**Visit note: end-of-line packing cells**

The customer builds packing cells and sells them to food and parcel plants. They want a floor-mounted, four-axis palletizing robot arm with a suction gripper, to build into their own fenced cells. They'd take 300 a year.

**The work**
- Cartons up to 25 kg, mixed sizes from 300 × 200 mm, closed flat tops, six a minute with a 90° swing from conveyor to pallet.
- Gripper face anywhere from 150 to 900 mm above the floor, with the tool axis 1,000 to 1,650 mm from the waist axis. Pallets stand on both sides, so the waist needs 270°.
- Cartons must stay level all the way, also during an emergency stop, and must not drop when the stop is pressed or the power fails.
- Two shifts a day, in cardboard dust. Greasing is accepted.

**Fitting in**
- It stands on a 600 mm square, 20 mm thick steel bed plate, which they'll tap for M16 to our drawing.
- 400 kg at most with the gripper; that's what their hoist lifts.
- 380 V three-phase, 6 kW, and air at 6 bar. Our control cabinet stands apart and isn't part of this job.
- They own other grippers, so the tool face must follow ISO 9409-1-80-6-M8.
- Safety to ISO 10218-1. If the control fails, the waist, shoulder and elbow must be stopped by the machine itself at full speed and load. Renewing parts afterwards is fine.
- They'll want a six-axis arm on the same stand later, with a wider shoulder range. Share what can be shared.

**Money**
Works cost no more than EUR 9,000 without the cabinet. They compare us with arms that have more motors.

**Our side**
We machine, cut sheet, weld, paint and assemble in house. Foundries, forges, moulders, extruders, gear cutters, heat treaters, rubber and electronics firms are all within a day's drive.

# The design

**What carton and pallet ask of the arm**

The hardest corner is 1,650 mm out and 900 mm up. With the shoulder 185 mm ahead of the waist axis and 467 mm above the foot, and the tool axis 210 mm ahead of the wrist, that corner lies 1,412 mm from shoulder to wrist. I take 780 mm for the lower arm and 830 mm for the forearm. Opened to 155° they span 1,572 mm, so the tool reaches 1,967 mm.

**Level without a fifth motor**

A driven wrist axis could hold the carton level, but it adds a motor, reducer and drive against the cost aim. In an emergency stop its brake would lock the wrist to a forearm that is still turning. Two parallelograms avoid both. A bracket on the turret, the lower arm, a rear rod and a rocker form the first; the rocker, forearm, upper rod and wrist form the second.

A parallelogram folds flat when its sides line up. The short sides stand at 30° and 44°, so the lower arm stops at 45° back, 15° short, and the forearm at 20° up, 24° short. The rods' shortest levers are then 110 and 125 mm. Carton, gripper and wrist bring about 100 N m, hence about 0.9 kN in the rear rod at rest.

A straight rear rod would pass 110 mm from the elbow axis with the arm back, and hit the forearm's hub of 115 mm radius. So it is a dog-leg. The upper rod is kinked too.

**Elbow drive on the elbow, no counterweight**

A push rod could leave the elbow's motor at the shoulder. It would add a lever and pivots to save 21.4 kg at 0.78 m, which is 164 N m. I let the shoulder carry that, so the drive sits on the elbow axis.

Gravity loads the shoulder with up to 1,435 N m by estimate. Balancing half of it at a 0.4 m lever takes 183 kg, and brings the robot to 470 kg against the hoist's 400. The reducer carries the load instead.

**Four drives**

All have a servo motor with brake and a cycloidal reducer with its own main bearings.

- Waist: 3 kW through 112.9 to 1, 980 N m rated, 105°/s. The stretched arm has about 270 kg m², so it gains 3.6 rad/s² and swings 90° in about 1.4 s.
- Shoulder: 14.3 N m × 145 × 0.85 = 1,760 N m from the motor; the reducer's 1,568 governs. 80°/s.
- Elbow: 52 kg at 0.83 m is 423 N m, and forearm, upper rod and cables add about 100. The drive is rated at 700 N m and 99°/s.
- Tool: 2.4 × 81 × 0.85 = 165 N m, far above what turning a carton takes. The reducer's output takes screws on the tool flange's own 80 mm circle.

The waist reducer is hollow, so that cables and hose rise through a guard tube, 48 mm clear at its mouth. The motor therefore stands 114 mm off the axis, and a 28-tooth pinion drives an 86-tooth centre gear. A solid reducer would put 14 lines outside, where 270° of turning drags them round the base.

The waist's main bearing is the tightest part: it allows 2,450 N m of tilt. The controller limits the shoulder's acceleration to stay below that, by estimate to 2.1 rad/s² within the 1,650 mm working radius.

**Iron below, aluminium above**

Sand casting suits 300 a year: patterns are cheap beside metal dies for links this long, and weldments would need fixtures and stress relief for every piece. It asks for 1.5° of draft, cored rooms and 3 mm of stock on milled faces.

Base, turret and rod bracket are ductile iron. Lower arm, forearm, rocker, wrist and upper rod are A356. An iron forearm would weigh some 25 kg more, about 1 m out: 250 N m extra, which takes the shoulder past 1,568. The rear rod is iron, because a crash loads it with an estimated 25 kN through its bend.

The lower arm hangs on one side of the turret. It arches outward, because it sweeps past the outer end of the rod bracket when it leans back.

**Pivots that live in dust**

Each rod eye holds two 25 mm taper roller bearings, shimmed free of play. The seal's lip faces outward: it keeps dust out and lets old grease go when the nipple in the cap is used. The wrist has two 35 mm taper bearings with seals.

**One gripper for mixed cartons**

Side clamps need gaps between cartons on the pallet. A large cup is lost whole where it overhangs the carton's edge. I use a foam pad with 42 cells, each behind a ball check valve that shuts when the cell is open. A 300 mm carton covers at least 27 cells: 27 × 1,261 mm² × 0.068 MPa = 2,300 N, against 245 N of weight.

Two ejectors sit inside an extruded body. Their supply valve is normally open, so suction outlasts a power cut for as long as the air lasts.

**Stopping a runaway**

A steel dog under the turret meets polyurethane buffers on the base at 160.8° either way. Shoulder and elbow meet buffers at 50° back and 81.5° forward, and at 33° and 157° between the arms. The forearm meets the rocker at 21° up. The waist's crash is the hardest, by estimate 590 J with the motor's rotor, and 120 kN, so its stop is let into a slot in the base. Buffers and screws are renewed after a crash.

A front stop on the turret and one lug at the elbow serve only the six-axis arm.

**Cables and hose**

The lines share the waist's twist over 850 mm between two clips: 160° there is under 190° a metre. Those for elbow, tool and gripper run on inside the lower arm, then arch over the elbow with 580 mm free. The gripper's hose has a loop of 760 mm for a full turn of the tool each way.

**Building and servicing it**

The turret is built upside down with the waist reducer, set on the base and screwed from below. Shoulder drive, stops, lower arm, forearm with rocker, wrist and rods follow. The rod bracket shifts 0.5 mm in its screw holes, or 0.07° at the flange; once the flange is level, it is drilled, reamed and dowelled. The loom goes in finished. A pin through reamed holes restores each axis's zero.

**Check against the brief**

The model doesn't have what holding a carton still needs before release: the receiver with its non-return valve, the pressure switch and the controller's limits.

- Payload 25 kg: not shown yet. Gravity takes an estimated 1,435 of the shoulder's rated 1,568 N m, and the tilt limit costs acceleration. Worst case is 2,440 of 2,450 N m by estimate, so there is no reserve for a heavier gripper. The parts must be weighed, and the shoulder's mean torque and acceleration limit recalculated.
- Working area: met, 1,827 mm at 900 mm height; at 1,000 mm and 150 up the arms close to 45°, and 35° is possible.
- Waist: met, 320° against 270°.
- Six a minute: to be tested. The moves add up to about 8.5 s of the 10 s.
- Level: met by the linkage, with rods and arms 780 and 830 mm alike; accuracy to be tested.
- Smallest carton: it covers the cells' full width, 163 mm of its 200. The pad runs 90 mm past it at each end, so no taller carton may stand there yet; we must ask the customer whether their stacking order allows that. The vacuum with 15 cells open is to be tested.
- Holding on a stop or power cut: missed as delivered, and to be tested once changed. In the worst stop the pad bears an estimated 845 N sideways against 625, 1.35 times where cardboard calls for 2. Before release the controller must keep the three axes from running fast together with a carton on; the limits have to be worked out, and cost some of the cycle's spare 1.5 s. Lost air pressure still drops the carton. Before release a receiver with a non-return valve must feed the air inlet, and a pressure switch must make the arm set the carton down in time. In a power cut the arm can't, so the receiver must last until someone has propped the carton from below; its volume has to be worked out for that.
- Two shifts in dust: to be tested, once bearing life and greasing intervals are calculated.
- Bed plate: size met, 533 mm long with sockets and 486 wide on 600, before the cabinet's plugs. Whether four M16 screws hold the waist's crash, 120 kN × 0.2 m = 24 kN m, needs a sum before we draw the tapping; the foot has holes for four more.
- Mass: met, 287 kg estimated, of 400.
- Supply: to be tested. The motors add up to 8.25 kW, so 6 kW holds only if they don't peak together, which the cycle's power curve has to show. Air: met, the ejectors are rated at 6 bar.
- Tool face: met. The six M8 on 80 mm and the 50 mm recess fit. The flange is 108 mm across to close round the reducer's 98 mm output, which is 8 mm too wide for a gripper that centres on the rim, so its front 10 mm are turned down to 100. Dowels left in the flange for our gripper would stand 14 mm out, in the way of another one, so our gripper brings its own two pins. A short dowel clocks the flange to the reducer, and ends 7 mm inside the face.
- Hard stops: fitted on all three axes, to be tested. A forward shoulder crash can tilt the waist's bearing with an estimated 45 kN × 0.14 m = 6.3 kN m, past the 4.9 it allows in an emergency stop, so it may need renewing too; if its maker can't confirm that it still carries the arm, the buffer must be softer. Of the castings, the rocker is closest to its limit, an estimated 155 of 165 MPa. That is too near for an estimate, so its worst notch must be thickened or proved by a finer analysis. ISO 10218-1: to be assessed.
- Six-axis arm: to be tested. Base and turret are prepared for it, but its tilt on the waist's bearing is still to be calculated; the unused stop is dead weight here.
- Cost: not costed; the EUR 9,000 needs quotes before release. Passive levelling, no balancer and sand castings serve it. Bolt circles differ between reducer makers, which ties us to one pattern.

design.py (build123d, millimetres) builds the pieces and their assembly, and ends with product, the parts list, where each made piece names the folder of its shop programs. Its other words: bodies: what moves as one, the first standing still; joins: how the copies of a body hold; joints: a tree, each at 0 in the pose drawn; loops: pins that close a linkage; couples: gears, screws, belts and cables; cables: drawn only; order: each copy with the way it comes from, and how far; show: about six seconds of the product at work; stands: false if it is held, hung or bolted down; mounted: what a wall, door or bench holds; yearly: how many are made in a year; spec: the ratings, loads, sizes and flows of such a product; drives: what moves each axis; tools: tool points with their payload; unit: two parts of one bought reducer or screw; tolerances: datums, sizes and fits that matter, by piece. Part 1 of 5:

FILE: design.py
"""Four-axis palletizing robot with two levelling parallelograms and an area suction gripper.

Links that swing in the upright plane are drawn in the side frame: X to the rear, Y up,
Z along the joint axes toward the lower arm's side. Base and gripper are drawn with Z up.
"""

import math
from functools import cache
from typing import NamedTuple

from build123d import *


# ---------------------------------------------------------------- linkage
SHOULDER = (-185, 467)
ARM_LENGTH, FOREARM_LENGTH = 780, 830
ARM_ANGLE, FOREARM_DIP = 51.5, 8
REAR_SIDE, FRONT_SIDE = (367, 212), (-218, 212)  # short sides of the two parallelograms
TOOL_X, FLANGE_Y = -210, -152  # from the wrist pivot
# Where the buffers are met, a little past each range and short of the dead centres (lower arm at 30, forearm at -44)
SHOULDER_ENDS, ELBOW_ENDS, DIP_END = (40, 171.5), (33, 157), -21
BUMPER = (30, 15, 8, 10)  # diameter, height, thread and length of the stud

# ---------------------------------------------------------------- shop practice
DRAFT, STOCK, LEAD = 1.5, 3, 0.8  # foundry draft, machining stock, lead-in chamfer
EDGE_BREAK = 0.8  # where a milled face runs out on a cast wall, whose place scatters
SLIP, GRIP = 0.02, 0.04  # play of a spigot, interference of a pressed pin or ring
PILOT_PLAY, CLAMP_GAP = 0.05, 0.7  # play of a large pilot; gap under the retainer of the rocker's bearings, whose two rings may be 0.5 narrow
ZERO_PIN = 8  # each axis has a pair of reamed holes, through which a pin passes at a known angle to restore its encoder's zero
SHIM, THIN_GASKET = 0.5, 1  # a shim is picked at assembly, so that its pair of taper bearings runs without play
PITCH = {3: 0.5, 4: 0.7, 5: 0.8, 6: 1, 8: 1.25, 10: 1.5, 12: 1.75, 16: 2, 20: 2.5}
CORE = {3: 2.5, 4: 3.3, 5: 4.2, 6: 5, 8: 6.8, 10: 8.5, 12: 10.2, 16: 14}
CLEAR = {3: 3.4, 4: 4.5, 5: 5.5, 6: 6.6, 8: 9, 10: 11, 12: 13.5, 16: 18}
HEAD = {3: 5.5, 4: 7, 5: 8.5, 6: 10, 8: 13, 10: 16, 12: 18, 16: 24}
SINK = {4: 8, 5: 10, 6: 11, 8: 15, 10: 18, 12: 20, 16: 26}
KEY = {3: 2.5, 4: 3, 5: 4, 6: 5, 8: 6, 10: 8, 12: 10, 16: 14}
WAYS = {"+X": (1, 0, 0), "-X": (-1, 0, 0), "+Y": (0, 1, 0), "-Y": (0, -1, 0), "+Z": (0, 0, 1), "-Z": (0, 0, -1)}
ORIGIN = (0, 0)
ON_FLOOR = (Align.CENTER, Align.CENTER, Align.MIN)


def polar(r, angle, about=ORIGIN):
    return (about[0] + r * math.cos(math.radians(angle)), about[1] + r * math.sin(math.radians(angle)))


def ring(pcd, count, start=0, about=ORIGIN):
    return [polar(pcd / 2, start + 360 * k / count, about) for k in range(count)]


def moved(point, by):
    return (point[0] + by[0], point[1] + by[1])


def swung(point, angle, about=ORIGIN):
    """The point of a frame that is turned by an angle and stands at `about`."""
    return polar(point[1], angle + 90, polar(point[0], angle, about))


def grid(us, vs):
    return [(u, v) for u in us for v in vs]


def both(v):
    return (-v, v)


def facing(way, point, level):
    """The place on a face that looks along `way` at `level`; point holds the other two coordinates."""
    at = list(point)
    at.insert("XYZ".index(way[1]), level)
    return Plane(origin=at, x_dir=(0, 1, 0) if way[1] == "X" else (1, 0, 0), z_dir=WAYS[way]).location


class Holes(NamedTuple):
    """Like holes, drilled into a face. With a thread, d is the tap drill."""

    way: str
    level: float
    points: list
    d: float
    depth: float
    thread: float = 0
    tap: float = 0
    sink: tuple = ()  # counterbore or spot face: diameter, depth below the level, metal above it
    reamed: bool = False
    pitch: float = 0
    cone: float = 0  # countersink
    frame: Location = Location()  # of a slanted face

    def mouths(self):
        return [self.frame * facing(self.way, p, self.level) for p in self.points]

    def places(self, lift=0):
        """Where screws bear: on the face, or on the floor of the counterbore."""
        return [mouth * Pos(0, 0, lift - (self.sink[1] if self.sink else 0)) for mouth in self.mouths()]


class Seat(NamedTuple):
    """A machined round face or bore: its floor lies at level, its mouth `depth` above. The middle is open over `hollow`."""

    way: str
    level: float
    at: tuple
    d: float
    depth: float
    hollow: float = 0
    fit: bool = False  # finished to H7, with a lead-in
    cored: float = 0  # cast as a pocket of this diameter


class Flat(NamedTuple):
    """A milled oblong face or pocket between two corners."""

    way: str
    level: float
    low: tuple
    high: tuple
    depth: float
    corner: float = 11


class Rim(NamedTuple):
    """The broken outer edge of a round machined face. arc: the bearings, seen from the tool, between which it stands free."""

    way: str
    level: float
    at: tuple
    r: float
    arc: tuple = (0, 360)


def drafted(r, height, draft=DRAFT):
    """What is left of a boss's radius at a height over the parting."""
    return r - abs(height) * math.tan(math.radians(draft))


def tapped(way, level, points, size, length, through=False, **more):
    return Holes(way, level, points, CORE[size], length + (4 if through else 3) * PITCH[size], size, length + 2 * PITCH[size] * through, **more)


def clearance(way, level, points, size, length, sunk=None, proud=0):
    return Holes(way, level, points, CLEAR[size], length + 2, sink=() if sunk is None else (SINK[size], sunk, proud))


def dowelled(way, level, points, d, depth, **more):
    """Reamed holes that grip their dowels."""
    return Holes(way, level, points, d - SLIP, depth + 2, reamed=True, **more)


def zeroing(way, level, point, depth):
    return Holes(way, level, [point], ZERO_PIN, depth, reamed=True)


def bumper_hole(way, face, at, bearing=0, about=ORIGIN):
    """The thread for a bumper whose face looks along Y and lies at `face`, in a frame that is turned by a bearing."""
    return tapped(way, face - BUMPER[1] * WAYS[way][1], [at], BUMPER[2], BUMPER[3] + 2, frame=Pos(about) * Rot(0, 0, bearing))


# ---------------------------------------------------------------- modelling helpers
def turned(profile, angle=360):
    """A solid of revolution about Z from (diameter, z) corners."""
    with BuildPart() as part:
        with BuildSketch(Plane.XZ):
            Polygon(*[(d / 2, z) for d, z in profile], align=None)
        revolve(axis=Axis.Z, revolution_arc=angle)
    return part.part


def drill(*groups):
    """Takes holes out of the part that is being built."""
    for h in groups:
        over = h.sink[2] if h.sink else 0
        side, z = [], over
        if h.sink:
            z = -h.sink[1]
            side += [(h.sink[0], over), (h.sink[0], z)]
        if h.cone:
            z = -(h.cone - h.d) / 2
            side += [(h.cone, 0)]
        if h.thread:
            side += [(h.thread, z), (h.thread, -h.tap)]
            z = -h.tap
        side += [(h.d, z), (h.d, -h.depth), (0, -h.depth - 0.3 * h.d), (0, over)]
        tool = turned(side)
        add([mouth * tool for mouth in h.mouths()], mode=Mode.SUBTRACT)


def machine(*cuts):
    """Takes seats, flats and edge breaks out of the part that is being built."""
    for c in cuts:
        if isinstance(c, Flat):
            (u0, v0), (u1, v1) = c.low, c.high
            tool = facing(c.way, ((u0 + u1) / 2, (v0 + v1) / 2), c.level) * prism(oblong((u0 - u1) / 2, (v0 - v1) / 2, (u1 - u0) / 2, (v1 - v0) / 2, c.corner), 0, c.depth)
        elif isinstance(c, Rim):
            (start, end), inner, outer = c.arc, 2 * (c.r - 2 * EDGE_BREAK), 2 * (c.r + EDGE_BREAK)
            tool = facing(c.way, c.at, c.level) * Rot(0, 0, start) * turned([(inner, EDGE_BREAK), (outer, EDGE_BREAK), (outer, -2 * EDGE_BREAK)], end - start)
        else:
            mouth = [(c.d, c.depth - LEAD), (c.d + 2 * LEAD, c.depth)] if c.fit else [(c.d, c.depth)]
            tool = facing(c.way, c.at, c.level) * turned([(0, 0), (c.d, 0), *mouth, (0, c.depth)])
        add(tool, mode=Mode.SUBTRACT)


def disc(at, r):
    with BuildSketch() as sketch:
        with Locations(at):
            Circle(r)
    return sketch.sketch


def outline(*corners):
    """A polygon of (x, y) or (x, y, radius) corners."""
    clockwise = sum(a[0] * b[1] - b[0] * a[1] for a, b in zip(corners, corners[1:] + corners[:1])) < 0
    with BuildSketch() as sketch:
        Polygon(*[c[:2] for c in corners[::-1 if clockwise else 1]], align=None)
        for x, y, r in (c for c in corners if len(c) == 3 and c[2]):
            fillet(sketch.vertices().sort_by_distance((x, y, 0))[0], r)
    return sketch.sketch


def arcs(*points):
    """A shape bounded by arcs, anticlockwise: every other point is a corner, and None makes a side straight."""
    corners = points[::2]
    with BuildSketch() as sketch:
        with BuildLine():
            for start, middle, end in zip(corners, points[1::2], corners[1:] + corners[:1]):
                ThreePointArc(start, middle, end) if middle else Line(start, end)
        make_face()
    return sketch.face()


def eased(shape, r):
    """The shape with all its corners rounded."""
    face = shape.face()
    return face.fillet_2d(r, face.vertices())


def oblong(x0, y0, x1, y1, r=0):
    return outline((x0, y0, r), (x1, y0, r), (x1, y1, r), (x0, y1, r))


def waisted(r0, r1, length, sweep):
    """Two eyes on the X axis, joined by hollow arcs of radius `sweep`."""
    x = ((sweep + r0) ** 2 - (sweep + r1) ** 2 + length**2) / (2 * length)
    y = math.sqrt((sweep + r0) ** 2 - x * x)
    a, b = polar(r0, math.degrees(math.atan2(y, x))), polar(r1, math.degrees(math.atan2(y, x - length)), (length, 0))
    waist = polar(sweep, math.degrees(math.atan2((a[1] + b[1]) / 2 - y, (a[0] + b[0]) / 2 - x)), (x, y))
    return arcs(a, (-r0, 0), (a[0], -a[1]), (waist[0], -waist[1]), (b[0], -b[1]), (length + r1, 0), b, waist)


def prism(shape, low, high, plane=Plane.XY):
    with BuildPart() as part:
        extrude(plane.offset(low) * shape, high - low, dir=plane.z_dir)
    return part.part


def cone(shape, height, edge=0, draft=DRAFT):
    """The shape drawn up from Z = 0 with draft, its top rim rounded."""
    with BuildPart() as part:
        extrude(shape.face(), height, taper=draft)
        if edge:
            fillet(part.faces().filter_by(Plane.XY).sort_by(Axis.Z)[-1].edges(), edge)
    return part.part


def slab(shape, low, high, parting=0, edge=0):
    """The shape at the parting, drawn to both sides with draft."""
    with BuildPart() as part:
        add(Pos(0, 0, parting) * cone(shape, high - parting, edge))
        add(Pos(0, 0, parting) * cone(shape, parting - low, edge).mirror(Plane.XY))
    return part.part


def recess(shape, mouth, floor, edge=0, draft=DRAFT):
    """The sand that forms a pocket: the shape at its mouth, narrowing to the floor."""
    body = cone(shape, abs(floor - mouth), edge, draft)
    return Pos(0, 0, mouth) * (body if floor > mouth else body.mirror(Plane.XY))


def window(shape, parting, reach):
    """The sand that forms an opening, narrowest at the parting."""
    with BuildPart() as part:
        add([recess(shape, parting + way * reach, parting) for way in (1, -1)])
    return part.part


def blend(part, radius, where=None):
    """Fillets the edges that the last feature made where it met the part."""
    fillet([e for e in part.edges(Select.NEW) if not where or where(e.center())], radius)


# ---------------------------------------------------------------- bought drives
class Motor(NamedTuple):
    frame: float
    flange: float
    stack: float  # ends of the stator, the brake and the encoder above the face
    brake: float
    length: float
    pilot: float
    spigot: float
    pcd: float
    screw: int
    shaft: float
    shoulder: float
    reach: float
    key: tuple  # width, height, length
    end_screw: int
    sockets: tuple  # (height, thread) of the power, brake and encoder sockets


BIG_MOTOR = Motor(150, 18, 120, 185, 222, 130, 5, 175, 10, 28, 7, 80, (8, 7, 56), 8, ((100, 30), (148, 16), (203, 16)))
ELBOW_MOTOR = Motor(110, 12, 125, 195, 230, 95, 4, 130, 8, 19, 6, 55, (6, 6, 36), 6, ((146, 24), (178, 16), (213, 16)))
WRIST_MOTOR = Motor(80, 8, 84, 140, 144, 70, 3, 90, 6, 19, 4, 35, (6, 6, 22), 6, ((70, 16), (98, 12), (124, 12)))


class Reducer(NamedTuple):
    """A cycloidal reducer. Z runs from the case's seating face toward the output."""

    flange_d: float
    flange: float
    pilot_d: float
    pilot: float
    nose_d: float
    nose: float
    output_d: float
    output: float
    bore: float
    pcd: float
    count: int
    screw: int
    output_screws: tuple  # (points, size) for each circle
    ratio: float
    case_pin: tuple  # bearing on the bolt circle and diameter of the dowel that clocks the case
    output_pin: tuple  # place and diameter of the one that clocks the output


def clusters(r, step, count):
    return [polar(r, middle + step * (k - (count - 1) / 2)) for middle in (60, 180, 300) for k in range(count)]


FLANGE_PCD = 80
FLANGE_FIXING = [polar(FLANGE_PCD / 2, a) for a in (60, 120, 240, 300)]
# Makers of these sizes differ in their bolt circles; the units are ordered with those drawn here.
WAIST_GEAR = Reducer(250, 20, 212, 20, 212, 42, 180, 53, 82, 232, 14, 10, ((ring(146, 12, 15), 12),), 36.75, (0, 8), ((73, 0), 8))
SHOULDER_GEAR = Reducer(280, 18, 240, 32, 236, 45, 206, 57, 48, 260, 16, 10, ((clusters(88, 13, 5), 10), (clusters(63, 24, 2), 12)), 145, (135, 8), (polar(70, 274), 8))
ELBOW_GEAR = Reducer(222, 15, 188, 40, 180, 32, 156, 40, 38, 204, 16, 8, ((clusters(66, 17, 3), 8), (clusters(47, 28, 2), 10)), 121, (0, 8), ((60, 0), 8))
WRIST_GEAR = Reducer(133, 12, 96, 18, 110, 24, 98, 30, 31, 122, 16, 5, ((FLANGE_FIXING, 8),), 81, (180, 4), (polar(FLANGE_PCD / 2, 180), 6))
PIN_GRIP, PIN_PLAY = 10, 0.2  # a clocking dowel's length in its casting, and its play in the reducer


def case_points(gear, about=ORIGIN):
    return ring(gear.pcd, gear.count, 180 / gear.count, about)


def case_pin(gear, about=ORIGIN):
    return [polar(gear.pcd / 2, gear.case_pin[0], about)]


def case_dowel(gear, way, level, about=ORIGIN):
    return dowelled(way, level, case_pin(gear, about), gear.case_pin[1], PIN_GRIP)


def case_pin_way(gear, way, level, length):
    return Holes(way, level, case_pin(gear), gear.case_pin[1] + PIN_PLAY, length + 2)


def output_dowel(gear, way, level, about=ORIGIN, length=PIN_GRIP):
    return dowelled(way, level, [moved(gear.output_pin[0], about)], gear.output_pin[1], length)


def motor_points(motor, about=ORIGIN):
    return ring(motor.pcd, 4, 45, about)


# ---------------------------------------------------------------- rod pivots
LUG, PIVOT_GAP, EYE = 70, 3, 48  # lengths of the lug that holds a pin, of the gap and of the rod's eye
LUG_R, EYE_R = 42, 38
PIN_D, PIN_HEAD_D, PIN_HEAD, PIN_PCD = 32, 58, 8, 45
ROD_BEARING, ROD_SEAL = (25, 47, 15, 11.5), (32, 42, 7)  # bore, outside, width, and width of the cup
EYE_LIP, EYE_CORE = 10, 36
CAGE_ROOM, CONE_SHOULDER, CUP_SHOULDER = 3, 30, 41  # what the cage of a 32005 X asks beside its small end
CAP_D, CAP_FLANGE, CAP_PCD = 68, 6, 58
PIN_POINTS, CAP_POINTS = ring(PIN_PCD, 4, 45), ring(CAP_PCD, 4, 45)


def lug_cuts(at, near, bore=PIN_D, length=LUG, r=LUG_R):
    """The face of a lug and the bore for its pin."""
    return [Seat("+Z", near, at, 2 * r + 6, STOCK + 1), Seat("+Z", near - length - 0.5, at, bore, length + 0.5, 0, True)]


def lug_holes(at, near):
    return tapped("+Z", near, [moved(p, at) for p in PIN_POINTS], 5, 12)


def eye_cuts(at, way):
    """Both faces of a rod's eye with their rims, the seat for its bearings, which opens toward `way`, and that for its seal."""
    out, back = (1, "-Z") if way == "+Z" else (-1, "+Z")
    return [Seat("+Z", EYE / 2, at, 2 * EYE_R + 6, STOCK + 1, EYE_CORE), Seat("-Z", -EYE / 2, at, 2 * EYE_R + 6, STOCK + 1, EYE_CORE),
            Seat(back, out * (EYE_LIP + 1 - EYE / 2), at, ROD_SEAL[1], EYE_LIP + 1, EYE_CORE, True), Seat(way, out * (EYE_LIP - EYE / 2), at, ROD_BEARING[1], EYE - EYE_LIP, EYE_CORE, True),
            *[Rim(side, z, at, drafted(EYE_R, z)) for side, z in zip(("-Z", "+Z"), both(EYE / 2))]]


def eye_holes(at, way):
    return tapped(way, EYE / 2 if way == "+Z" else -EYE / 2, [moved(p, at) for p in CAP_POINTS], 4, 10)


# ---------------------------------------------------------------- base
FOOT, FOOT_TOP, FOOT_CORNER, FOOT_RELIEF = (-232, 280, 243), 22, 60, 3  # front, rear, half width
BASE_TOP, CONE_R, CONE_WALL, DECK_UNDER = 140, (194, 152), 11, 113
BOX_X, BOX_Y, BOX_TOP, NECK_Y = 197, 128, 132, 92
PORT = (100, 42, 116)  # half width, sill and lintel of the opening behind the connector plate
FOOT_PADS, FOOT_PAD_R, FOOT_PAD_DRAFT = grid((-174, 222), both(185)), 54, 10
ANCHORS = grid((-204, 252), both(172))
SPARE_ANCHORS = grid((-163, 220), both(212))
BED = 20  # the cell's tapped steel bed plate, which the foot is bolted to and which is left out like the cabinet
WAIST_STOP = (176, 268, 34, 71)  # front, rear, half width, height
STOP_PAD_DRAFT, STOP_PAD_ROOT = 8, BOX_TOP - 2
STOP_PAD, STOP_SLOT_Z, STOP_RIB = (146, 277, 48), 128, (112, 102, 40)  # the stop is let into a slot, over a rib under the roof (front, underside, half width)
ROOF_UNDER = 112
WAIST_STOP_POINTS = grid((249,), both(17))
WAIST_ZERO = (166, 0)
CLIP_BOSS, EARTH_BOSS = (128, (-24, 88)), (228, (88, 100))  # face and place of two screws that are driven through the port
PLATE_POINTS = grid(both(112), (36, 120)) + grid(both(40), (33, 124))
OUTPUT_Z, DRAIN_Z, DRAIN_FACE = BASE_TOP - 5, 122, 163
TUBE_D, TUBE_BORE, TUBE_FLANGE_D, TUBE_FLANGE, TUBE_PCD = 60, 52, 86, 5, 73
SUMP_D, SUMP, SUMP_R = 96, 2, 45  # the room under the reducer's output, through which grease reaches the drain
TUBE_Z = OUTPUT_Z - SUMP - TUBE_FLANGE
TUBE_SEAT = TUBE_Z - THIN_GASKET
BASE_CUTS = [
    *[Seat("-Z", 0, p, 116, STOCK + 1) for p in FOOT_PADS],
    Seat("+Z", BASE_TOP, ORIGIN, 2 * CONE_R[1] + 8, STOCK + 1, 56),
    Flat("+Z", BASE_TOP, (STOP_PAD[0] - 12, -STOP_PAD[2] - 6), (STOP_PAD[1] + 12, STOP_PAD[2] + 6), STOCK + 1),
    Flat("+Z", STOP_SLOT_Z, (WAIST_ZERO[0] - 9, -WAIST_STOP[2] - PILOT_PLAY), (WAIST_STOP[1] + 1, WAIST_STOP[2] + PILOT_PLAY), BASE_TOP - STOP_SLOT_Z, 7),
    Seat("+Z", OUTPUT_Z, ORIGIN, WAIST_GEAR.output_d, BASE_TOP - OUTPUT_Z, 56, True),
    Seat("+Z", OUTPUT_Z - SUMP, ORIGIN, SUMP_D, SUMP, 56),
    Seat("+Z", TUBE_SEAT, ORIGIN, TUBE_FLANGE_D, TUBE_FLANGE + THIN_GASKET, 56, True),
    *[Rim("-Z", 0, p, drafted(FOOT_PAD_R, FOOT_RELIEF, FOOT_PAD_DRAFT)) for p in FOOT_PADS],
    Rim("+Z", BASE_TOP, ORIGIN, CONE_R[1], (19, 341)),
]
BASE_HOLES = {
    "anchor": Holes("+Z", FOOT_TOP, ANCHORS + SPARE_ANCHORS, CLEAR[16], FOOT_TOP + 2, sink=(32, 2, 1)),
    "dowel": Holes("+Z", FOOT_TOP, grid((-110, 160), both(218))[::3], 12, FOOT_TOP + 2, reamed=True),
    "reducer": Holes("-Z", DECK_UNDER, WAIST_GEAR.output_screws[0][0], CLEAR[12], 26, sink=(22, 2, 1)),
    "tube": tapped("+Z", TUBE_SEAT, ring(TUBE_PCD, 4, 45), 4, 8),
    "clocking": output_dowel(WAIST_GEAR, "+Z", OUTPUT_Z),
    "stop": tapped("+Z", STOP_SLOT_Z, WAIST_STOP_POINTS, 16, STOP_SLOT_Z - STOP_RIB[1], True),
    "zero": zeroing("+Z", STOP_SLOT_Z, WAIST_ZERO, 14),  # with the turret's, at waist 0
    "clip": tapped("+X", CLIP_BOSS[0], [CLIP_BOSS[1]], 6, 12),
    "cell earth": tapped("+Z", BOX_TOP, [(253, 117)], 8, 8),
    "drain": Holes("-Y", -DRAIN_FACE, [(0, DRAIN_Z)], 10.5, DRAIN_FACE - SUMP_R, 12, 16, pitch=1.5),
    "sump": Holes("+Z", OUTPUT_Z, [(0, -SUMP_R)], 5, OUTPUT_Z - DRAIN_Z),
    "earth": tapped("+X", EARTH_BOSS[0], [EARTH_BOSS[1]], 5, 10),
    "plate": tapped("+X", FOOT[1], PLATE_POINTS, 5, 21, True),
}


def stop_pad_plan():
    front, rear, half = STOP_PAD
    return oblong(front, -half, rear, half, 6)


@cache
def base_pattern():
    front, rear, half = FOOT
    slope = (CONE_R[0] - CONE_R[1]) / (BASE_TOP - FOOT_TOP)
    with BuildPart() as base:
        add(turned([(0, FOOT_RELIEF), (2 * (CONE_R[0] + slope * (FOOT_TOP - FOOT_RELIEF)), FOOT_RELIEF), (2 * CONE_R[1], BASE_TOP), (2 * CONE_R[1] - 3, BASE_TOP + STOCK), (0, BASE_TOP + STOCK)]))
        tail = outline((60, -NECK_Y), (BOX_X, -NECK_Y, 12), (BOX_X, -BOX_Y, 10), (rear + 8, -BOX_Y, 7), (rear + 8, BOX_Y, 7), (BOX_X, BOX_Y, 10), (BOX_X, NECK_Y, 12), (60, NECK_Y))
        add(Pos(0, 0, FOOT_RELIEF) * cone(tail, BOX_TOP - FOOT_RELIEF, 3))
        blend(base, 8)
        add(Pos(0, 0, FOOT_RELIEF) * cone(oblong(front, -half, rear, half, FOOT_CORNER), FOOT_TOP - FOOT_RELIEF, 3))
        blend(base, 4, lambda c: abs(c.Z - FOOT_TOP) < 0.1 and c.X < BOX_X)
        add(recess(stop_pad_plan(), STOP_PAD_ROOT, BASE_TOP + STOCK, draft=STOP_PAD_DRAFT))
        add([Pos(240, y, BOX_TOP - 1) * cone(oblong(-23, -15, 23, 15, 8), BASE_TOP - BOX_TOP + 1, 2, 12) for y in both(94)])  # seats for further stops, no higher than the deck, on which the casting lies for milling
        add(Pos(0, 0, DRAIN_Z - 20) * cone(oblong(-13, -DRAIN_FACE, 13, -130, 4), 33, 3))
        add([recess(disc(p, FOOT_PAD_R), FOOT_RELIEF, -STOCK, draft=FOOT_PAD_DRAFT) for p in FOOT_PADS])
    return base.part


@cache
def base_core():
    """The room under the deck and in the box, and the box's rear face"""
    half, sill, lintel = PORT
    low, high = CONE_R[0] - CONE_WALL, CONE_R[1] - CONE_WALL + 8
    with BuildPart() as core:
        add(turned([(0, -30), (2 * low, -30), (2 * low + 4, FOOT_RELIEF), (2 * low, FOOT_TOP), (2 * high, DECK_UNDER + 3), (2 * high - 20, BASE_TOP - 14), (216, BASE_TOP - 14), (188, DECK_UNDER), (58, DECK_UNDER), (56, BASE_TOP + 30), (0, BASE_TOP + 30)]))
        add(Pos(0, 0, FOOT_RELIEF) * cone(outline((100, 12 - NECK_Y), (BOX_X + 12, 12 - NECK_Y, 20), (BOX_X + 12, 12 - BOX_Y, 8), (FOOT[1] - 17, 12 - BOX_Y, 8), (FOOT[1] - 17, BOX_Y - 12, 8), (BOX_X + 12, BOX_Y - 12, 8), (BOX_X + 12, NECK_Y - 12, 20), (100, NECK_Y - 12)), ROOF_UNDER - FOOT_RELIEF, 4))
        add(prism(oblong(-10, DECK_UNDER, 10, BASE_TOP, 4), 60, 170, Plane.XZ), mode=Mode.SUBTRACT)  # rib round the drain
        add(prism(oblong(-half, sill, half, lintel, 8), FOOT[1] - 26, FOOT[1] + 1, Plane.YZ))
        add(recess(oblong(STOP_RIB[0], -STOP_RIB[2], FOOT[1] - 16, STOP_RIB[2], 12), BASE_TOP - 13, STOP_RIB[1]), mode=Mode.SUBTRACT)
        for face, (y, z) in (CLIP_BOSS, EARTH_BOSS):
            add(prism(oblong(y - 12, z - 10, y + 12 + 20 * (y > 0), BASE_TOP, 6), face - 24, face, Plane.YZ), mode=Mode.SUBTRACT)
        add(Pos(0, 0, FOOT_RELIEF) * cone(oblong(FOOT[1] - 10, -BOX_Y - 10, FOOT[1] + 40, BOX_Y + 10), BOX_TOP + 10) & prism(oblong(FOOT[1], -half * 2, FOOT[1] + 50, half * 2), FOOT_RELIEF, BASE_TOP + 20))
    return core.part


def make_base():
    with BuildPart() as base:
        add(base_pattern())
        add(base_core(), mode=Mode.SUBTRACT)
        machine(*BASE_CUTS)
        drill(*BASE_HOLES.values())
    return base.part


# ---------------------------------------------------------------- turret (side frame, about the waist axis)
SKIRT_R, SKIRT_Y, SKIRT_BORE = 139, 143, 256
RIM_R, RIM_Y, RIM_TOP, RIM_FLAT = 174, 203, 217, 166
DECK_R, DECK_TOP, CASE_SEAT_Y, GEAR_ROOM = 157, 282, 188, (219, 270)
DRUM_R, DRUM_FACE, DRUM_BACK, DRUM_WALL, DRUM_FLOOR = 146, 35, -68, 10, -12
WALL = (-5, 23)
DRUM_ROOT, REDUCER_FLOOR = WALL[1] - 5, 1 + STOCK  # of the ring that carries the shoulder's reducer, and of its pocket as cast
SHOULDER_MOTOR_Z = -30
PAD_DRAFT, PAD_ROOT, MOTOR_PAD_ROOT = 5, WALL[1] - 4, DRUM_FLOOR + 1
MODULE, PINION_TEETH, WHEEL_TEETH, BACKLASH = 2, 28, 86, 0.1
WAIST_MOTOR_AT = polar(MODULE * (PINION_TEETH + WHEEL_TEETH) / 2, -61)  # X, Z
WAIST_MOTOR_Y, MOTOR_PAD, PINION_WAY = 330, 22, 70
SLEEVE_BEARING, TUBE_SEAL, PINION_SEAL, SHOULDER_SEAL = (80, 100, 10), (60, 75, 8), (62, 80, 10), (45, 62, 8)
SLEEVE_BEARING_Y = 252
BRACKET_POINTS = [(12, 382), (45, 382), (88, 336), (88, 311)]
BRACKET_DOWELS = [(28.5, 382), (101, 323.5)]
REAR_STOP_POINTS, REAR_STOP_DOWEL = [(162, -5), (198, -5), (154, 38)], (180, 4)  # from the shoulder
FRONT_STOP, FRONT_STOP_TURN, STOP_PITCH = polar(174, 272, SHOULDER), 92, 30
FRONT_STOP_POINTS = [polar(x, FRONT_STOP_TURN, FRONT_STOP) for x in both(STOP_PITCH / 2)]
DOG_POINTS, DOG_DOWELS, DOG_HALF, DOG_SHOULDER = grid((-160,), both(16)), grid((-152,), both(44)), 58, 16
LOOM_CLIP, LOOM_CLIP_Y = (30, 28), 293  # bore and reach of the two clips that grip all 14 lines, and the height of the turret's
LOOM_CLIP_FACE = -LOOM_CLIP[0] / 2 - 3
SHOULDER_ZERO_R, ZERO_LUG, SHOULDER_DATUM = 192, (-26, 6), 52
GEAR_ROOM_FRONT, TAIL_ROOT = -112, -150  # the wall under the drum's front leg, and the root of the drum's wall, are thickened
TURRET_CUTS = [
    Seat("-Y", SKIRT_Y, ORIGIN, 2 * SKIRT_R + 6, 9, SKIRT_BORE - 8),
    Flat("-Y", RIM_Y, (-RIM_R - 16, -DOG_HALF - PILOT_PLAY), (-SKIRT_R - 1, DOG_HALF + PILOT_PLAY), DOG_SHOULDER + 3, 7),  # the dog is let in between two shoulders
    *[Flat("-Y", RIM_Y, (-DECK_R, z - 8), (6 - SKIRT_R, z + 8), DOG_SHOULDER + 3, 7) for z in both(DOG_HALF + PILOT_PLAY - 8)],  # frees its corners
    Seat("-Y", CASE_SEAT_Y, ORIGIN, SKIRT_BORE, CASE_SEAT_Y - SKIRT_Y, WAIST_GEAR.pilot_d - 8, cored=SKIRT_BORE - 8),
    Seat("-Y", GEAR_ROOM[0] + 1, ORIGIN, WAIST_GEAR.pilot_d, GEAR_ROOM[0] + 1 - CASE_SEAT_Y, WAIST_GEAR.pilot_d - 8, True),
    Seat("-Y", SLEEVE_BEARING_Y, ORIGIN, 126, 4, 56),
    Seat("-Y", DECK_TOP + 2, ORIGIN, TUBE_D + 4, DECK_TOP + 2 - SLEEVE_BEARING_Y),
    Seat("-Y", SLEEVE_BEARING_Y + 21, ORIGIN, TUBE_SEAL[1], 21, TUBE_D + 4, True),
    Seat("-Y", SLEEVE_BEARING_Y + 12, ORIGIN, 93, 12, TUBE_SEAL[1]),
    Seat("-Y", SLEEVE_BEARING_Y + SLEEVE_BEARING[2] + 0.5, ORIGIN, SLEEVE_BEARING[1] + SLIP, SLEEVE_BEARING[2] + 0.5, 93, True),  # the outer ring floats
    Flat("+Y", WAIST_MOTOR_Y, moved(WAIST_MOTOR_AT, (-78, -90)), moved(WAIST_MOTOR_AT, (96, 78)), 9),
    Seat("+Y", WAIST_MOTOR_Y - 6, WAIST_MOTOR_AT, BIG_MOTOR.pilot, 6, PINION_WAY - 2, True),
    Seat("+Y", WAIST_MOTOR_Y - 20, WAIST_MOTOR_AT, PINION_SEAL[1], 14, PINION_WAY - 2, True),
    Seat("+Z", DRUM_FACE, SHOULDER, 2 * DRUM_R + 2, STOCK + 1, SHOULDER_GEAR.pilot_d - 14),
    Seat("+Z", 1, SHOULDER, SHOULDER_GEAR.pilot_d, DRUM_FACE - 1, 0, True, SHOULDER_GEAR.pilot_d - 12),
    Seat("+Z", SHOULDER_MOTOR_Z - STOCK - 1, SHOULDER, SHOULDER_DATUM, STOCK + 2 - SHOULDER_MOTOR_Z, 0, True),  # through, as the datum of the motor's pilot
    Flat("+Z", DRUM_FACE, (-76, 436), (42, 558), STOCK + 1),
    Flat("+Z", DRUM_FACE, (-16, 358), (72, 406), STOCK + 1),
    Flat("+Z", DRUM_FACE, (62, 296), (120, 360), STOCK + 1),
    Flat("+Z", DRUM_FACE, moved(FRONT_STOP, (-28, -42)), moved(FRONT_STOP, (23, 42)), STOCK + 1),
    Seat("-Z", SHOULDER_MOTOR_Z, SHOULDER, 226, STOCK + 1),
    Seat("-Z", SHOULDER_MOTOR_Z + 6, SHOULDER, BIG_MOTOR.pilot, 6, 0, True),
    Seat("-Z", SHOULDER_MOTOR_Z + 17, SHOULDER, SHOULDER_SEAL[1], 11, SHOULDER_DATUM, True),
    Rim("-Y", SKIRT_Y, ORIGIN, SKIRT_R),
    Rim("-Y", RIM_Y, ORIGIN, RIM_R, (163, 197)),  # between the dog's shoulders
    *[Rim("+Z", DRUM_FACE, SHOULDER, drafted(DRUM_R, DRUM_FACE - DRUM_ROOT), arc) for arc in ((36, 264), (301, 349))],  # between the stops' pads
]
TURRET_HOLES = {
    "waist reducer": tapped("-Y", CASE_SEAT_Y, case_points(WAIST_GEAR), 10, 19),
    "waist clocking": case_dowel(WAIST_GEAR, "-Y", CASE_SEAT_Y),
    "dog": tapped("-Y", RIM_Y, DOG_POINTS, 12, 18, True),
    "dog dowels": dowelled("-Y", RIM_Y, DOG_DOWELS, 12, 20),
    "waist motor": tapped("+Y", WAIST_MOTOR_Y, motor_points(BIG_MOTOR, WAIST_MOTOR_AT), 10, 27, True),
    "shoulder reducer": tapped("+Z", DRUM_FACE, case_points(SHOULDER_GEAR, SHOULDER), 10, 25),
    "bracket": tapped("+Z", DRUM_FACE, BRACKET_POINTS, 10, 24),
    "shoulder clocking": case_dowel(SHOULDER_GEAR, "+Z", DRUM_FACE, SHOULDER),
    "bracket dowels": dowelled("+Z", DRUM_FACE, BRACKET_DOWELS, 8, 20),
    "rear stop": tapped("+Z", DRUM_FACE, [moved(p, SHOULDER) for p in REAR_STOP_POINTS], 12, 25),
    "rear stop dowel": dowelled("+Z", DRUM_FACE, [moved(REAR_STOP_DOWEL, SHOULDER)], 16, 20),
    "front stop": tapped("+Z", DRUM_FACE, FRONT_STOP_POINTS, 10, 23),
    "shoulder motor": tapped("-Z", SHOULDER_MOTOR_Z, motor_points(BIG_MOTOR, SHOULDER), 10, 20),
    "shoulder grease": tapped("-Z", SHOULDER_MOTOR_Z, [moved(SHOULDER, (0, y)) for y in both(98)], 6, 8)._replace(depth=33),
    "waist grease": tapped("-Z", -DECK_R, [(WAIST_MOTOR_AT[0], y) for y in (256, 292)], 6, 10, sink=(14, 2, 2))._replace(depth=28),  # inlet and vent
    "shoulder zero": zeroing("+Z", ZERO_LUG[1], moved(SHOULDER, (0, SHOULDER_ZERO_R)), 36),  # with the lower arm's, when that stands upright
    "waist zero": zeroing("+Y", RIM_TOP + 5, WAIST_ZERO, 26),
    "clip": tapped("+Z", LOOM_CLIP_FACE, [(LOOM_CLIP[1], LOOM_CLIP_Y)], 6, 12),
    "clamps": Holes("+Y", RIM_TOP + 5, [polar(167, a) for a in (35, 145, 215)], 6, 26),  # for the fixture
    "way": Holes("+Z", WALL[1], [(55, 430), (128, 385)], 9, 30),
}


def upright(shape):
    """Turns a body that was drawn about Z so that it stands along Y."""
    return Rot(-90, 0, 0) * shape


def drum_outline(r, front, rear):
    """The drum, with tangents down to the two corners of the tail on which it stands."""
    touch = []
    for corner, turn in ((front, -1), (rear, 1)):
        bearing = math.atan2(corner[1] - SHOULDER[1], corner[0] - SHOULDER[0]) + turn * math.acos(r / math.dist(corner, SHOULDER))
        touch.append(polar(r, math.degrees(bearing), SHOULDER))
    face = arcs(touch[0], None, front, None, rear, None, touch[1], polar(r, 90, SHOULDER))
    return face.fillet_2d(12, face.vertices().sort_by(Axis.Y)[:2])


def shoulder_motor_pad():
    return Pos(SHOULDER) * (oblong(-80, -80, 80, 80, 22) + oblong(-14, -112, 14, 112, 13))


def front_stop_pad():
    return Pos(FRONT_STOP) * Rot(0, 0, FRONT_STOP_TURN) * oblong(-32, -20, 34, 20, 12)


def wall_pads():
    """For the rear stop, and two for the bracket."""
    rear = Pos(SHOULDER) * outline((136, -25, 10), (217, -25, 10), (217, 20, 10), (171, 20, 6), (171, 58, 14), (128, 86, 8), (110, 80, 4))
    return rear, oblong(-8, 364, 66, 400, 10), oblong(70, 297, 112, 352, 10)


def waist_motor_pad(start):
    """Its top face in X and Z, from a Z outward."""
    (mx, mz), half = WAIST_MOTOR_AT, BIG_MOTOR.frame / 2 + 2
    sides = ((-1, half), (1, half + 4))
    inner, outer = ([(mx + way * drafted(r, z), z, corner) for way, r in sides] for z, corner in ((start, 0), (mz - half, 4)))
    return outline(*inner, *reversed(outer))


@cache
def turret_pattern():
    mx, mz = WAIST_MOTOR_AT
    half = BIG_MOTOR.frame / 2 + 2
    with BuildPart() as tower:
        add(slab(drum_outline(DRUM_R + 2, (-118, 226), (-70, 226)), DRUM_BACK, WALL[1], edge=3))
        add(slab(outline((-130, 270), (150, 270), (150, 400, 70), (80, 450, 60), (10, 522, 200), (-105, 585)), WALL[0], WALL[1], edge=4))
        add(slab(outline((-27, 136), (27, 136), (12, 212, 11), (-12, 212, 11)), *ZERO_LUG, edge=3).moved(Pos(SHOULDER)))  # lug for the zeroing pin
        blend(tower, 5)
        add(recess(disc(SHOULDER, DRUM_R), DRUM_ROOT, DRUM_FACE + STOCK))
        add(recess(disc(SHOULDER, SHOULDER_GEAR.pilot_d / 2 - STOCK), DRUM_FACE + STOCK, REDUCER_FLOOR, 2), mode=Mode.SUBTRACT)
        add(recess(drum_outline(DRUM_R + 1 - DRUM_WALL, (TAIL_ROOT, DECK_TOP + 1), (-73, DECK_TOP + 1)), DRUM_BACK, DRUM_FLOOR, 6), mode=Mode.SUBTRACT)
        add(recess(shoulder_motor_pad(), MOTOR_PAD_ROOT, SHOULDER_MOTOR_Z - STOCK, draft=PAD_DRAFT))
        add(slab(front_stop_pad(), -8, DRUM_FACE + STOCK))
        add(slab(outline((-196, 330), (-196, 264, 10), (-160, 246, 40), (-150, 228), (-130, 228), (-130, 330)), -20, DRUM_FACE - 1))  # the knee under the front leg
        for pad in wall_pads():
            add(recess(pad, PAD_ROOT, DRUM_FACE + STOCK, draft=PAD_DRAFT))
        add(window(oblong(-142, DECK_TOP + 2, -80, 340, 16), 0, 45), mode=Mode.SUBTRACT)
    with BuildPart() as stand:
        add(prism(outline((mx - 60, 0), (mx + 60, 0), (mx + 57, -mz + 58, 56), (mx - 57, -mz + 58, 56)), 200, 320).moved(Rot(-90, 0, 0)))
        add(recess(oblong(mx - 70, RIM_TOP - 8, mx + 70, 330), 0, -200), mode=Mode.INTERSECT)
        add(recess(oblong(mx - half, WAIST_MOTOR_Y - MOTOR_PAD - 4, mx + half + 4, WAIST_MOTOR_Y + STOCK + 5, 6), 0, mz - half, 4))
    foot = recess(oblong(-26, RIM_Y + 1, 26, RIM_TOP - 1, 4), -150, mz - half, 2)  # rests on the fixture with the motor's pad
    with BuildPart() as turret:
        add(upright(turned([(0, 130), (2 * SKIRT_R, 130), (2 * SKIRT_R, RIM_Y - 10), (2 * RIM_R, RIM_Y - STOCK), (2 * RIM_R, RIM_TOP - 2), (2 * RIM_R - 4, RIM_TOP), (2 * DECK_R + 6, RIM_TOP + 4),
                            (2 * DECK_R, RIM_TOP + 8), (2 * DECK_R, 300), (0, 300)])))
        add(slab(oblong(-200, SKIRT_Y - 5.5, 200, DECK_TOP), -RIM_FLAT, RIM_FLAT), mode=Mode.INTERSECT)
        fillet(turret.edges().filter_by(lambda e: e.center().Y > DECK_TOP - 10 and e.bounding_box().size.Z > 100 and e.bounding_box().size.X > 10), 5)
        add([tower.part, stand.part, foot, *[recess(oblong(-81, RIM_Y - 2, 81, RIM_TOP - 0.5), way * 128, way * (RIM_FLAT + 1)) for way in (1, -1)]])
        shoulders = outline((RIM_Y - 1, -104), (RIM_Y - DOG_SHOULDER, -76, 20), (RIM_Y - DOG_SHOULDER - 2, 0), (RIM_Y - DOG_SHOULDER, 76, 20), (RIM_Y - 1, 104))
        add(prism(shoulders, -RIM_R, -90, Plane.YZ) & upright(prism(disc(ORIGIN, RIM_R - 2), SKIRT_Y, RIM_TOP)))  # under the rim, for the dog
    return turret.part


@cache
def turret_core():
    """The room for the waist reducer and its gears, and the way out for the cables"""
    (low, high), (mx, mz) = GEAR_ROOM, WAIST_MOTOR_AT
    rough, seat = SKIRT_BORE - 2 * STOCK, SLEEVE_BEARING_Y - STOCK
    with BuildPart() as core:
        add(upright(turned([(0, 95), (rough - 20, 95), (rough, 105), (rough, CASE_SEAT_Y - STOCK), (WAIST_GEAR.pilot_d - 2 * STOCK, CASE_SEAT_Y - STOCK), (WAIST_GEAR.pilot_d - 2 * STOCK, low), (280, low), (292, low + 6),
                            (292, high - 6), (280, high), (132, high), (122, seat), (56, seat), (56, DECK_TOP + 10), (0, DECK_TOP + 10)])))
        add(upright(prism(oblong(-160, -110, GEAR_ROOM_FRONT, 110), low - 1, high + 1)), mode=Mode.SUBTRACT)
        add(Pos(mx, 0, mz) * upright(prism(disc(ORIGIN, PINION_WAY / 2), low + 1, WAIST_MOTOR_Y + 12)))
        add(recess(oblong(mx - 42, WAIST_MOTOR_Y + STOCK - 1, mx + 42, WAIST_MOTOR_Y + 45), WALL[0], mz - 42))
        add(prism(oblong(-46, DECK_TOP + 1, 46, 342, 18), -26, 80) & slab(oblong(-48, DECK_TOP - 10, 48, 344, 18), -30, 70))
        add(prism(oblong(LOOM_CLIP[1] - 9, DECK_TOP, 50, LOOM_CLIP_Y + 10, 3), -34, LOOM_CLIP_FACE), mode=Mode.SUBTRACT)  # boss for the loom's clip
    return core.part


def make_turret():
    with BuildPart() as turret:
        add(turret_pattern())
        add(turret_core(), mode=Mode.SUBTRACT)
        machine(*TURRET_CUTS)
        drill(*TURRET_HOLES.values())
    return turret.part


# ---------------------------------------------------------------- rod bracket (side frame, about the waist axis)
ROD_PIVOT = moved(SHOULDER, REAR_SIDE)
BRACKET_LUG, BRACKET_FOOT, BRACKET_BACK, BRACKET_PARTING, SOLE_ROOT = 112, 66, 44, 55, 46
BRACKET_CUTS = [Flat("-Z", DRUM_FACE, (-18, 278), (122, 414), STOCK + 1), *lug_cuts(ROD_PIVOT, BRACKET_LUG, r=EYE_R),
                Rim("+Z", BRACKET_LUG, ROD_PIVOT, drafted(EYE_R + 1, BRACKET_LUG - BRACKET_PARTING))]
BRACKET_HOLES = {"upper": clearance("+Z", BRACKET_FOOT, BRACKET_POINTS[:2], 10, 34), "lower": clearance("+Z", BRACKET_FOOT, BRACKET_POINTS[2:], 10, 34, 10), "pin": lug_holes(ROD_PIVOT, BRACKET_LUG),
                 "dowels": dowelled("+Z", BRACKET_FOOT, BRACKET_DOWELS, 8, 34)}  # they leave the shop at 6.8, and are drilled on into the turret and reamed once the tool flange is set level


def bracket_sole():
    return outline((110, 290, 6), (58, 290, 6), (58, 354, 38), (-6, 354, 6), (-6, 402, 6), (110, 402, 6))


@cache
def bracket_pattern():
    x, y = ROD_PIVOT
    with BuildPart() as bracket:
        foot = [(114, 286, 6), (54, 286, 6), (54, 350, 34), (-10, 350, 6), (-10, 406, 8), (48, 408, 40)]
        add(slab(outline(*foot, (x - 32, y + 8), (x + 30, y - 16), (114, 420, 120)), BRACKET_BACK, BRACKET_FOOT, BRACKET_PARTING, 3))
        add(slab(disc(ROD_PIVOT, EYE_R + 1), BRACKET_LUG - LUG, BRACKET_LUG + STOCK, BRACKET_PARTING))
        blend(bracket, 2)
        add(recess(outline((56, 408, 4), (104, 408, 4), (x + 18, y - 44, 4), (x - 36, y - 18, 4)), BRACKET_FOOT - 1, BRACKET_FOOT + 3, draft=30))  # the stem steps out above the foot
        add(recess(bracket_sole(), SOLE_ROOT, DRUM_FACE - STOCK, draft=PAD_DRAFT))
        add(recess(outline((48, 390), (110, 390), (110, 422, 60), (x - 3, y - 84, 10), (x - 51, y - 62, 10)), BRACKET_BACK + 1, DRUM_FACE + 1, draft=20))  # backs the stem
    return bracket.part


def make_rod_bracket():
    with BuildPart() as bracket:
        add(bracket_pattern())
        machine(*BRACKET_CUTS)
        drill(*BRACKET_HOLES.values())
    return bracket.part


# ---------------------------------------------------------------- lower arm (X from the shoulder to the elbow)
ARM_R, ARM_SWEEP, ARM_WALL = (120, 95), 3100, 10
ARM_ROWS = [  # x, inner face, crest, half width of the crest, slope of the flanks
    (-135, 98, 117, 60, 6), (-60, 100, 143, 60, 12), (0, 104, 172, 60, 18), (60, 112, 204, 60, 27), (130, 128, 237, 58, 38), (210, 146, 253, 52, 42), (300, 157, 260, 45, 44),
    (400, 160, 262, 40, 45), (500, 156, 259, 40, 45), (570, 148, 253, 40, 45), (660, 135, 238, 42, 42), (730, 131, 214, 42, 35), (800, 131, 186, 42, 22), (890, 131, 154, 42, 10)]
FOREARM_FACE = 85
SHOULDER_OUTPUT, ELBOW_OUTPUT = DRUM_FACE + SHOULDER_GEAR.output, FOREARM_FACE + ELBOW_GEAR.output
ARM_FLOORS, ARM_PADS, ARM_SPIGOT = (111, 143), (120, 150), 4
ARM_WINDOWS, ARM_WINDOW_R, ARM_CLAMP_PADS = (290, 550), 31, ((204, 263), (566, 263))
ARM_LUG_X, LUG_FLANK, ZERO_BOSS_FACE, ARM_RIDGE = -148, ((105, 27), (172, 16)), 78, (600, 252)
REAR_BUFFER_Y, STRIKER = 38, (154, 204, 106, 80)  # the buffer's face above the shoulder; the rib that meets it: between, out to, underside
POST_WAY = (181, 125)  # radius and height of the room under the rib, through which the rear stop's post passes
ELBOW_BUMPER_R, ELBOW_BUMPER_Z, ELBOW_BUMPER_BEARINGS, ELBOW_BOSS_Z = 135, 107.5, (167, 217), 89
ELBOW_ZERO = (134, 191, 45)  # radius and bearing of the hole in the stop ring, and the angle between the arms at which it is pinned
POST_Y, SHOULDER_POSTS, ELBOW_POSTS, POST_TOPS = 26, (78,), (694, 790), (147, 175)
ELBOW_EYE = (ARM_LENGTH, 0)


def output_points(gear, about=ORIGIN):
    return [([moved(p, about) for p in points], size) for points, size in gear.output_screws]

ARM_CUTS = [
    Seat("-Z", SHOULDER_OUTPUT - ARM_SPIGOT, ORIGIN, 2 * ARM_R[0], 12),
    Seat("-Z", SHOULDER_OUTPUT, ORIGIN, SHOULDER_GEAR.output_d, ARM_SPIGOT, 0, True),
    Seat("-Z", ELBOW_OUTPUT - ARM_SPIGOT, ELBOW_EYE, 2 * ARM_R[1], 7),
    Seat("-Z", ELBOW_OUTPUT, ELBOW_EYE, ELBOW_GEAR.output_d, ARM_SPIGOT, 0, True),
    Seat("-Z", ELBOW_OUTPUT - ARM_SPIGOT, ELBOW_EYE, 236, ELBOW_OUTPUT - ARM_SPIGOT - ELBOW_BOSS_Z + 1, 186),  # frees the stop ring from the bumpers' boss
    Rim("-Z", SHOULDER_OUTPUT - ARM_SPIGOT, ORIGIN, ARM_R[0] - 3, both(165)),  # up to the stop lug
]
ARM_HOLES = {
    **{f"shoulder M{size}": clearance("+Z", ARM_PADS[0], points, size, 32, 7) for points, size in output_points(SHOULDER_GEAR)},
    **{f"elbow M{size}": clearance("+Z", ARM_PADS[1], points, size, 30, 6) for points, size in output_points(ELBOW_GEAR, ELBOW_EYE)},
    "shoulder posts": tapped("+Z", POST_TOPS[0], grid(SHOULDER_POSTS, both(POST_Y)), 6, 14),
    "elbow posts": tapped("+Z", POST_TOPS[1], grid(ELBOW_POSTS, both(POST_Y)), 6, 14),
    **{f"pad {x}": tapped("+Z", z, grid((x,), both(17)), 6, 24, True) for x, z in ARM_CLAMP_PADS},
    "lug": tapped("+Z", 123, [(ARM_LUG_X, 0)], 12, 34, True),  # for a stop pin; a screw closes it
    "shoulder clocking": output_dowel(SHOULDER_GEAR, "-Z", SHOULDER_OUTPUT, length=ARM_PADS[0] - SHOULDER_OUTPUT),
    "elbow clocking": output_dowel(ELBOW_GEAR, "-Z", ELBOW_OUTPUT, ELBOW_EYE),
    "shoulder zero": zeroing("-Z", ZERO_BOSS_FACE, (SHOULDER_ZERO_R, 0), 18),
    "elbow zero": zeroing("-Z", 135, polar(ELBOW_ZERO[0], ELBOW_ZERO[1] - ELBOW_ZERO[2], ELBOW_EYE), 13),
    "boss": tapped("-Z", ELBOW_BOSS_Z, [(645, -24)], 8, 12),  # for a limit switch
    **{f"bumper {way}": bumper_hole(way, 0, (ELBOW_BUMPER_R, ELBOW_BUMPER_Z), bearing, ELBOW_EYE) for way, bearing in zip(("-Y", "+Y"), ELBOW_BUMPER_BEARINGS)},
}


def smooth(rows, count):
    """Rows at even steps, on curves through the given ones that never overshoot."""
    rates = [[(v - u) / (b[0] - a[0]) for u, v in zip(a, b)] for a, b in zip(rows, rows[1:])]
    slopes = [rates[0], *([2 * p * q / (p + q) if p * q > 0 else 0 for p, q in zip(a, b)] for a, b in zip(rates, rates[1:])), rates[-1]]
    for i in range(count):
        x = rows[0][0] + (rows[-1][0] - rows[0][0]) * i / (count - 1)
        k = max(j for j in range(len(rows) - 1) if rows[j][0] <= x)
        h = rows[k + 1][0] - rows[k][0]
        t = (x - rows[k][0]) / h
        yield [(1 + 2 * t) * (1 - t) ** 2 * a + t * (1 - t) ** 2 * h * p + t * t * (3 - 2 * t) * b + t * t * (t - 1) * h * q for a, b, p, q in zip(rows[k], rows[k + 1], slopes[k], slopes[k + 1])]


def arm_beam(wall):
    """The arched beam: a gabled section lofted along the arm and trimmed to its waisted plan."""
    lean, sections = math.tan(math.radians(DRAFT)), []
    for x, inner, crest, flat, slope in smooth(ARM_ROWS[3:-2] if wall else ARM_ROWS, 16):
        span = 130 - 32 * math.sin(math.pi * min(max(x / 1000, 0), 0.5))
        flat, crest, inner = flat - 0.4 * wall, crest - wall, inner + wall
        eaves, ridge = crest - (span - flat) * math.tan(math.radians(slope)), crest - flat * lean
        side = [(span, inner + span * lean), (span, eaves), (flat, ridge, 22)]
        sections.append(Plane.YZ.offset(x) * outline((0, inner), *side, (0, crest), *[(-c[0], *c[1:]) for c in reversed(side)]).face())
    with BuildPart() as beam:
        loft(sections)
        add(prism(waisted(ARM_R[0] - wall, ARM_R[1] - wall, ARM_LENGTH, ARM_SWEEP + wall), 0, 300), mode=Mode.INTERSECT)
        if not wall:
            fillet(beam.faces().filter_by(GeomType.CYLINDER).edges().filter_by(lambda e: e.bounding_box().size.X > 0.1), 6)
    return beam.part


def across(shape, reach, edge=0):
    """A side view (X, Z) drawn to both sides of the arm's parting, with draft."""
    return Rot(90, 0, 0) * slab(shape, -reach, reach, edge=edge)


def striker_plan():
    """Its slanted end lies flat on the rear buffer at the shoulder's backward end."""
    return outline((140, 0), *[swung((x, REAR_BUFFER_Y), -SHOULDER_ENDS[0]) for x in (150, 230)], (210, 0))


def elbow_boss_plan():
    """Its two ends are the seats of the elbow's bumpers."""
    ahead, behind = ([swung((ELBOW_BUMPER_R + r, side * BUMPER[1]), bearing, ELBOW_EYE) for r in (18, -26)] for side, bearing in zip((1, -1), ELBOW_BUMPER_BEARINGS))
    return outline((*ahead[0], 3), (ahead[0][0] - 1, 0), (ahead[0][0] + 4, -46, 40), (*behind[0], 3), behind[1], (behind[1][0] + 2, 0), ahead[1])


@cache
def arm_pattern():
    with BuildPart() as arm:
        add(arm_beam(0))
        for x, r, face, tops in ((0, ARM_R[0] - 3, SHOULDER_OUTPUT, (108, 142)), (ARM_LENGTH, ARM_R[1] - 3, ELBOW_OUTPUT, (150, 150))):
            raw = face - ARM_SPIGOT - 2 * STOCK
            add(prism(disc((x, 0), r), 60, 160) & across(outline((x - 150, raw), (x + 150, raw), (x + 150, tops[1]), (x - 150, tops[0])), 130))
        root, tip = LUG_FLANK
        add(prism(outline((-root[0], -root[1]), (-root[0], root[1]), (-tip[0], tip[1], 15), (-tip[0], -tip[1], 15)), 60, 140) & across(oblong(-200, SHOULDER_OUTPUT - ARM_SPIGOT + 1, -60, 123), 60))  # stop lug
        add(prism(oblong(SHOULDER_ZERO_R - 23, -24, SHOULDER_ZERO_R + 23, 24, 16), 60, 150) & across(oblong(100, ZERO_BOSS_FACE, 300, 200), 60))
        add(prism(striker_plan(), 60, 160) & across(oblong(STRIKER[0], STRIKER[3], STRIKER[1], 150, 5), STRIKER[2]))
        add(prism(elbow_boss_plan(), 60, 142) & across(oblong(600, ELBOW_BOSS_Z, 700, 200), 100))
        add(prism(oblong(ARM_RIDGE[0] - 14, -40, ARM_RIDGE[0] + 14, 40, 12), ARM_RIDGE[1] - 14, ARM_RIDGE[1] + 5) & across(oblong(ARM_RIDGE[0] - 15, 200, ARM_RIDGE[0] + 15, ARM_RIDGE[1], 8), 60))
        for x, top in ARM_CLAMP_PADS:
            add(prism(oblong(x - 13, -32, x + 13, 32, 12), top - 22, top + 5) & across(oblong(x - 50, 200, x + 50, top), 60))
    return arm.part


@cache
def post_way_core():
    """The sand that undercuts the rib and the zeroing boss."""
    return prism(disc(ORIGIN, POST_WAY[0]), 50, 140) & across(oblong(STRIKER[0] - 14, 60, 200, POST_WAY[1] + 2), 100)


def bolt_pad(about, inner, outer, spread, bearing):
    return outline(*[(*polar(inner, bearing + a, about), 10) for a in both(spread - 6)], polar(outer, bearing + spread, about), polar(1.3 * outer, bearing, about), polar(outer, bearing - spread, about))


@cache
def arm_core():
    """The room in the beam, both bolt pockets with their three pads, and the two windows."""
    pockets = (disc(ORIGIN, ARM_R[0] - 11), outline((678, -42, 16), (756, -84, 110), (864, -84, 76), (864, 84, 76), (756, 84, 110), (678, 42, 16)))
    with BuildPart() as core:
        add(arm_beam(ARM_WALL))
        add(prism(oblong(660, -120, 800, 120), 0, ARM_PADS[1]), mode=Mode.SUBTRACT)
        for pocket, pad, floor, top in zip(pockets, ((ORIGIN, 48, 125, 37), (ELBOW_EYE, 34, 125, 33)), ARM_FLOORS, ARM_PADS):
            add(prism(pocket, top, 275))
            add(recess(pocket - [bolt_pad(*pad, bearing) for bearing in (60, 180, 300)], top, floor, 2.5, 5))
        add([prism(disc((x, 0), ARM_WINDOW_R), 125, 200) for x in ARM_WINDOWS])
        for xs, top in zip((SHOULDER_POSTS, ELBOW_POSTS), POST_TOPS):
            add([Pos(0, 0, top - 45) * cone(disc(p, 9.5), 45) for p in grid(xs, both(POST_Y))], mode=Mode.SUBTRACT)
    return core.part


def make_lower_arm():
    with BuildPart() as arm:
        add(arm_pattern())
        add([arm_core(), post_way_core()], mode=Mode.SUBTRACT)
        machine(*ARM_CUTS)
        drill(*ARM_HOLES.values())
    return arm.part


# ---------------------------------------------------------------- forearm (about the elbow, the wrist toward -X)
FOREARM_R, FOREARM_SWEEP, FOREARM_HALF, FOREARM_WALL, PANEL = (108, 42), 6000, 46, 8, 3
HUB_R, FOREARM_BACK, ELBOW_MOTOR_Z, TIP_R, TIP_HALF = 115, -35, 15, 46, 48
SPIGOT_FACE_R = HUB_R + 8
BEAM_ROOM, SPIGOT_WALL = (-778, -122), FOREARM_WALL + 2  # a full wall stays behind the spigot's milled face when the core shifts by 2
FOREARM_FLANGE = 13  # the beam's top and bottom walls, through which the risers at its ends feed it
FOREARM_WINDOWS = ((-217, 27, -70), (-449, 23, -10), (-691, 18, -70))  # x, radius, far end
CLIP_SEATS = ((-180, 88), (-540, 53), (-755, 44))  # x, height
TIP = (-FOREARM_LENGTH, 0)
WRIST_BEARING, WRIST_SEAL, ELBOW_SEAL = (35, 62, 18, 14), (50, 62, 7), (35, 52, 7)
WRIST_BEARING_Z, WRIST_SHOULDER, ELBOW_DATUM = 21, 55, 46  # the cups' shoulder leaves the cage of a 32007 X free
FOREARM_PADS = ((-226, 62, -158, 78), (-420, 44, -346, 60))
LUG_ON_BUMPER = moved(swung(FRONT_SIDE, -DIP_END), (0, -LUG_R - 0.6))  # where the rocker's front lug meets the forearm's bumper
FOREARM_BUMPER_X, FOREARM_BUMPER_Y, FOREARM_BUMPER_Z = round(LUG_ON_BUMPER[0]), round(LUG_ON_BUMPER[1]), -38
SPIGOT_PILOT, SPIGOT_PCD = 154, 196
SPIGOT_POINTS = ring(SPIGOT_PCD, 12, 15)
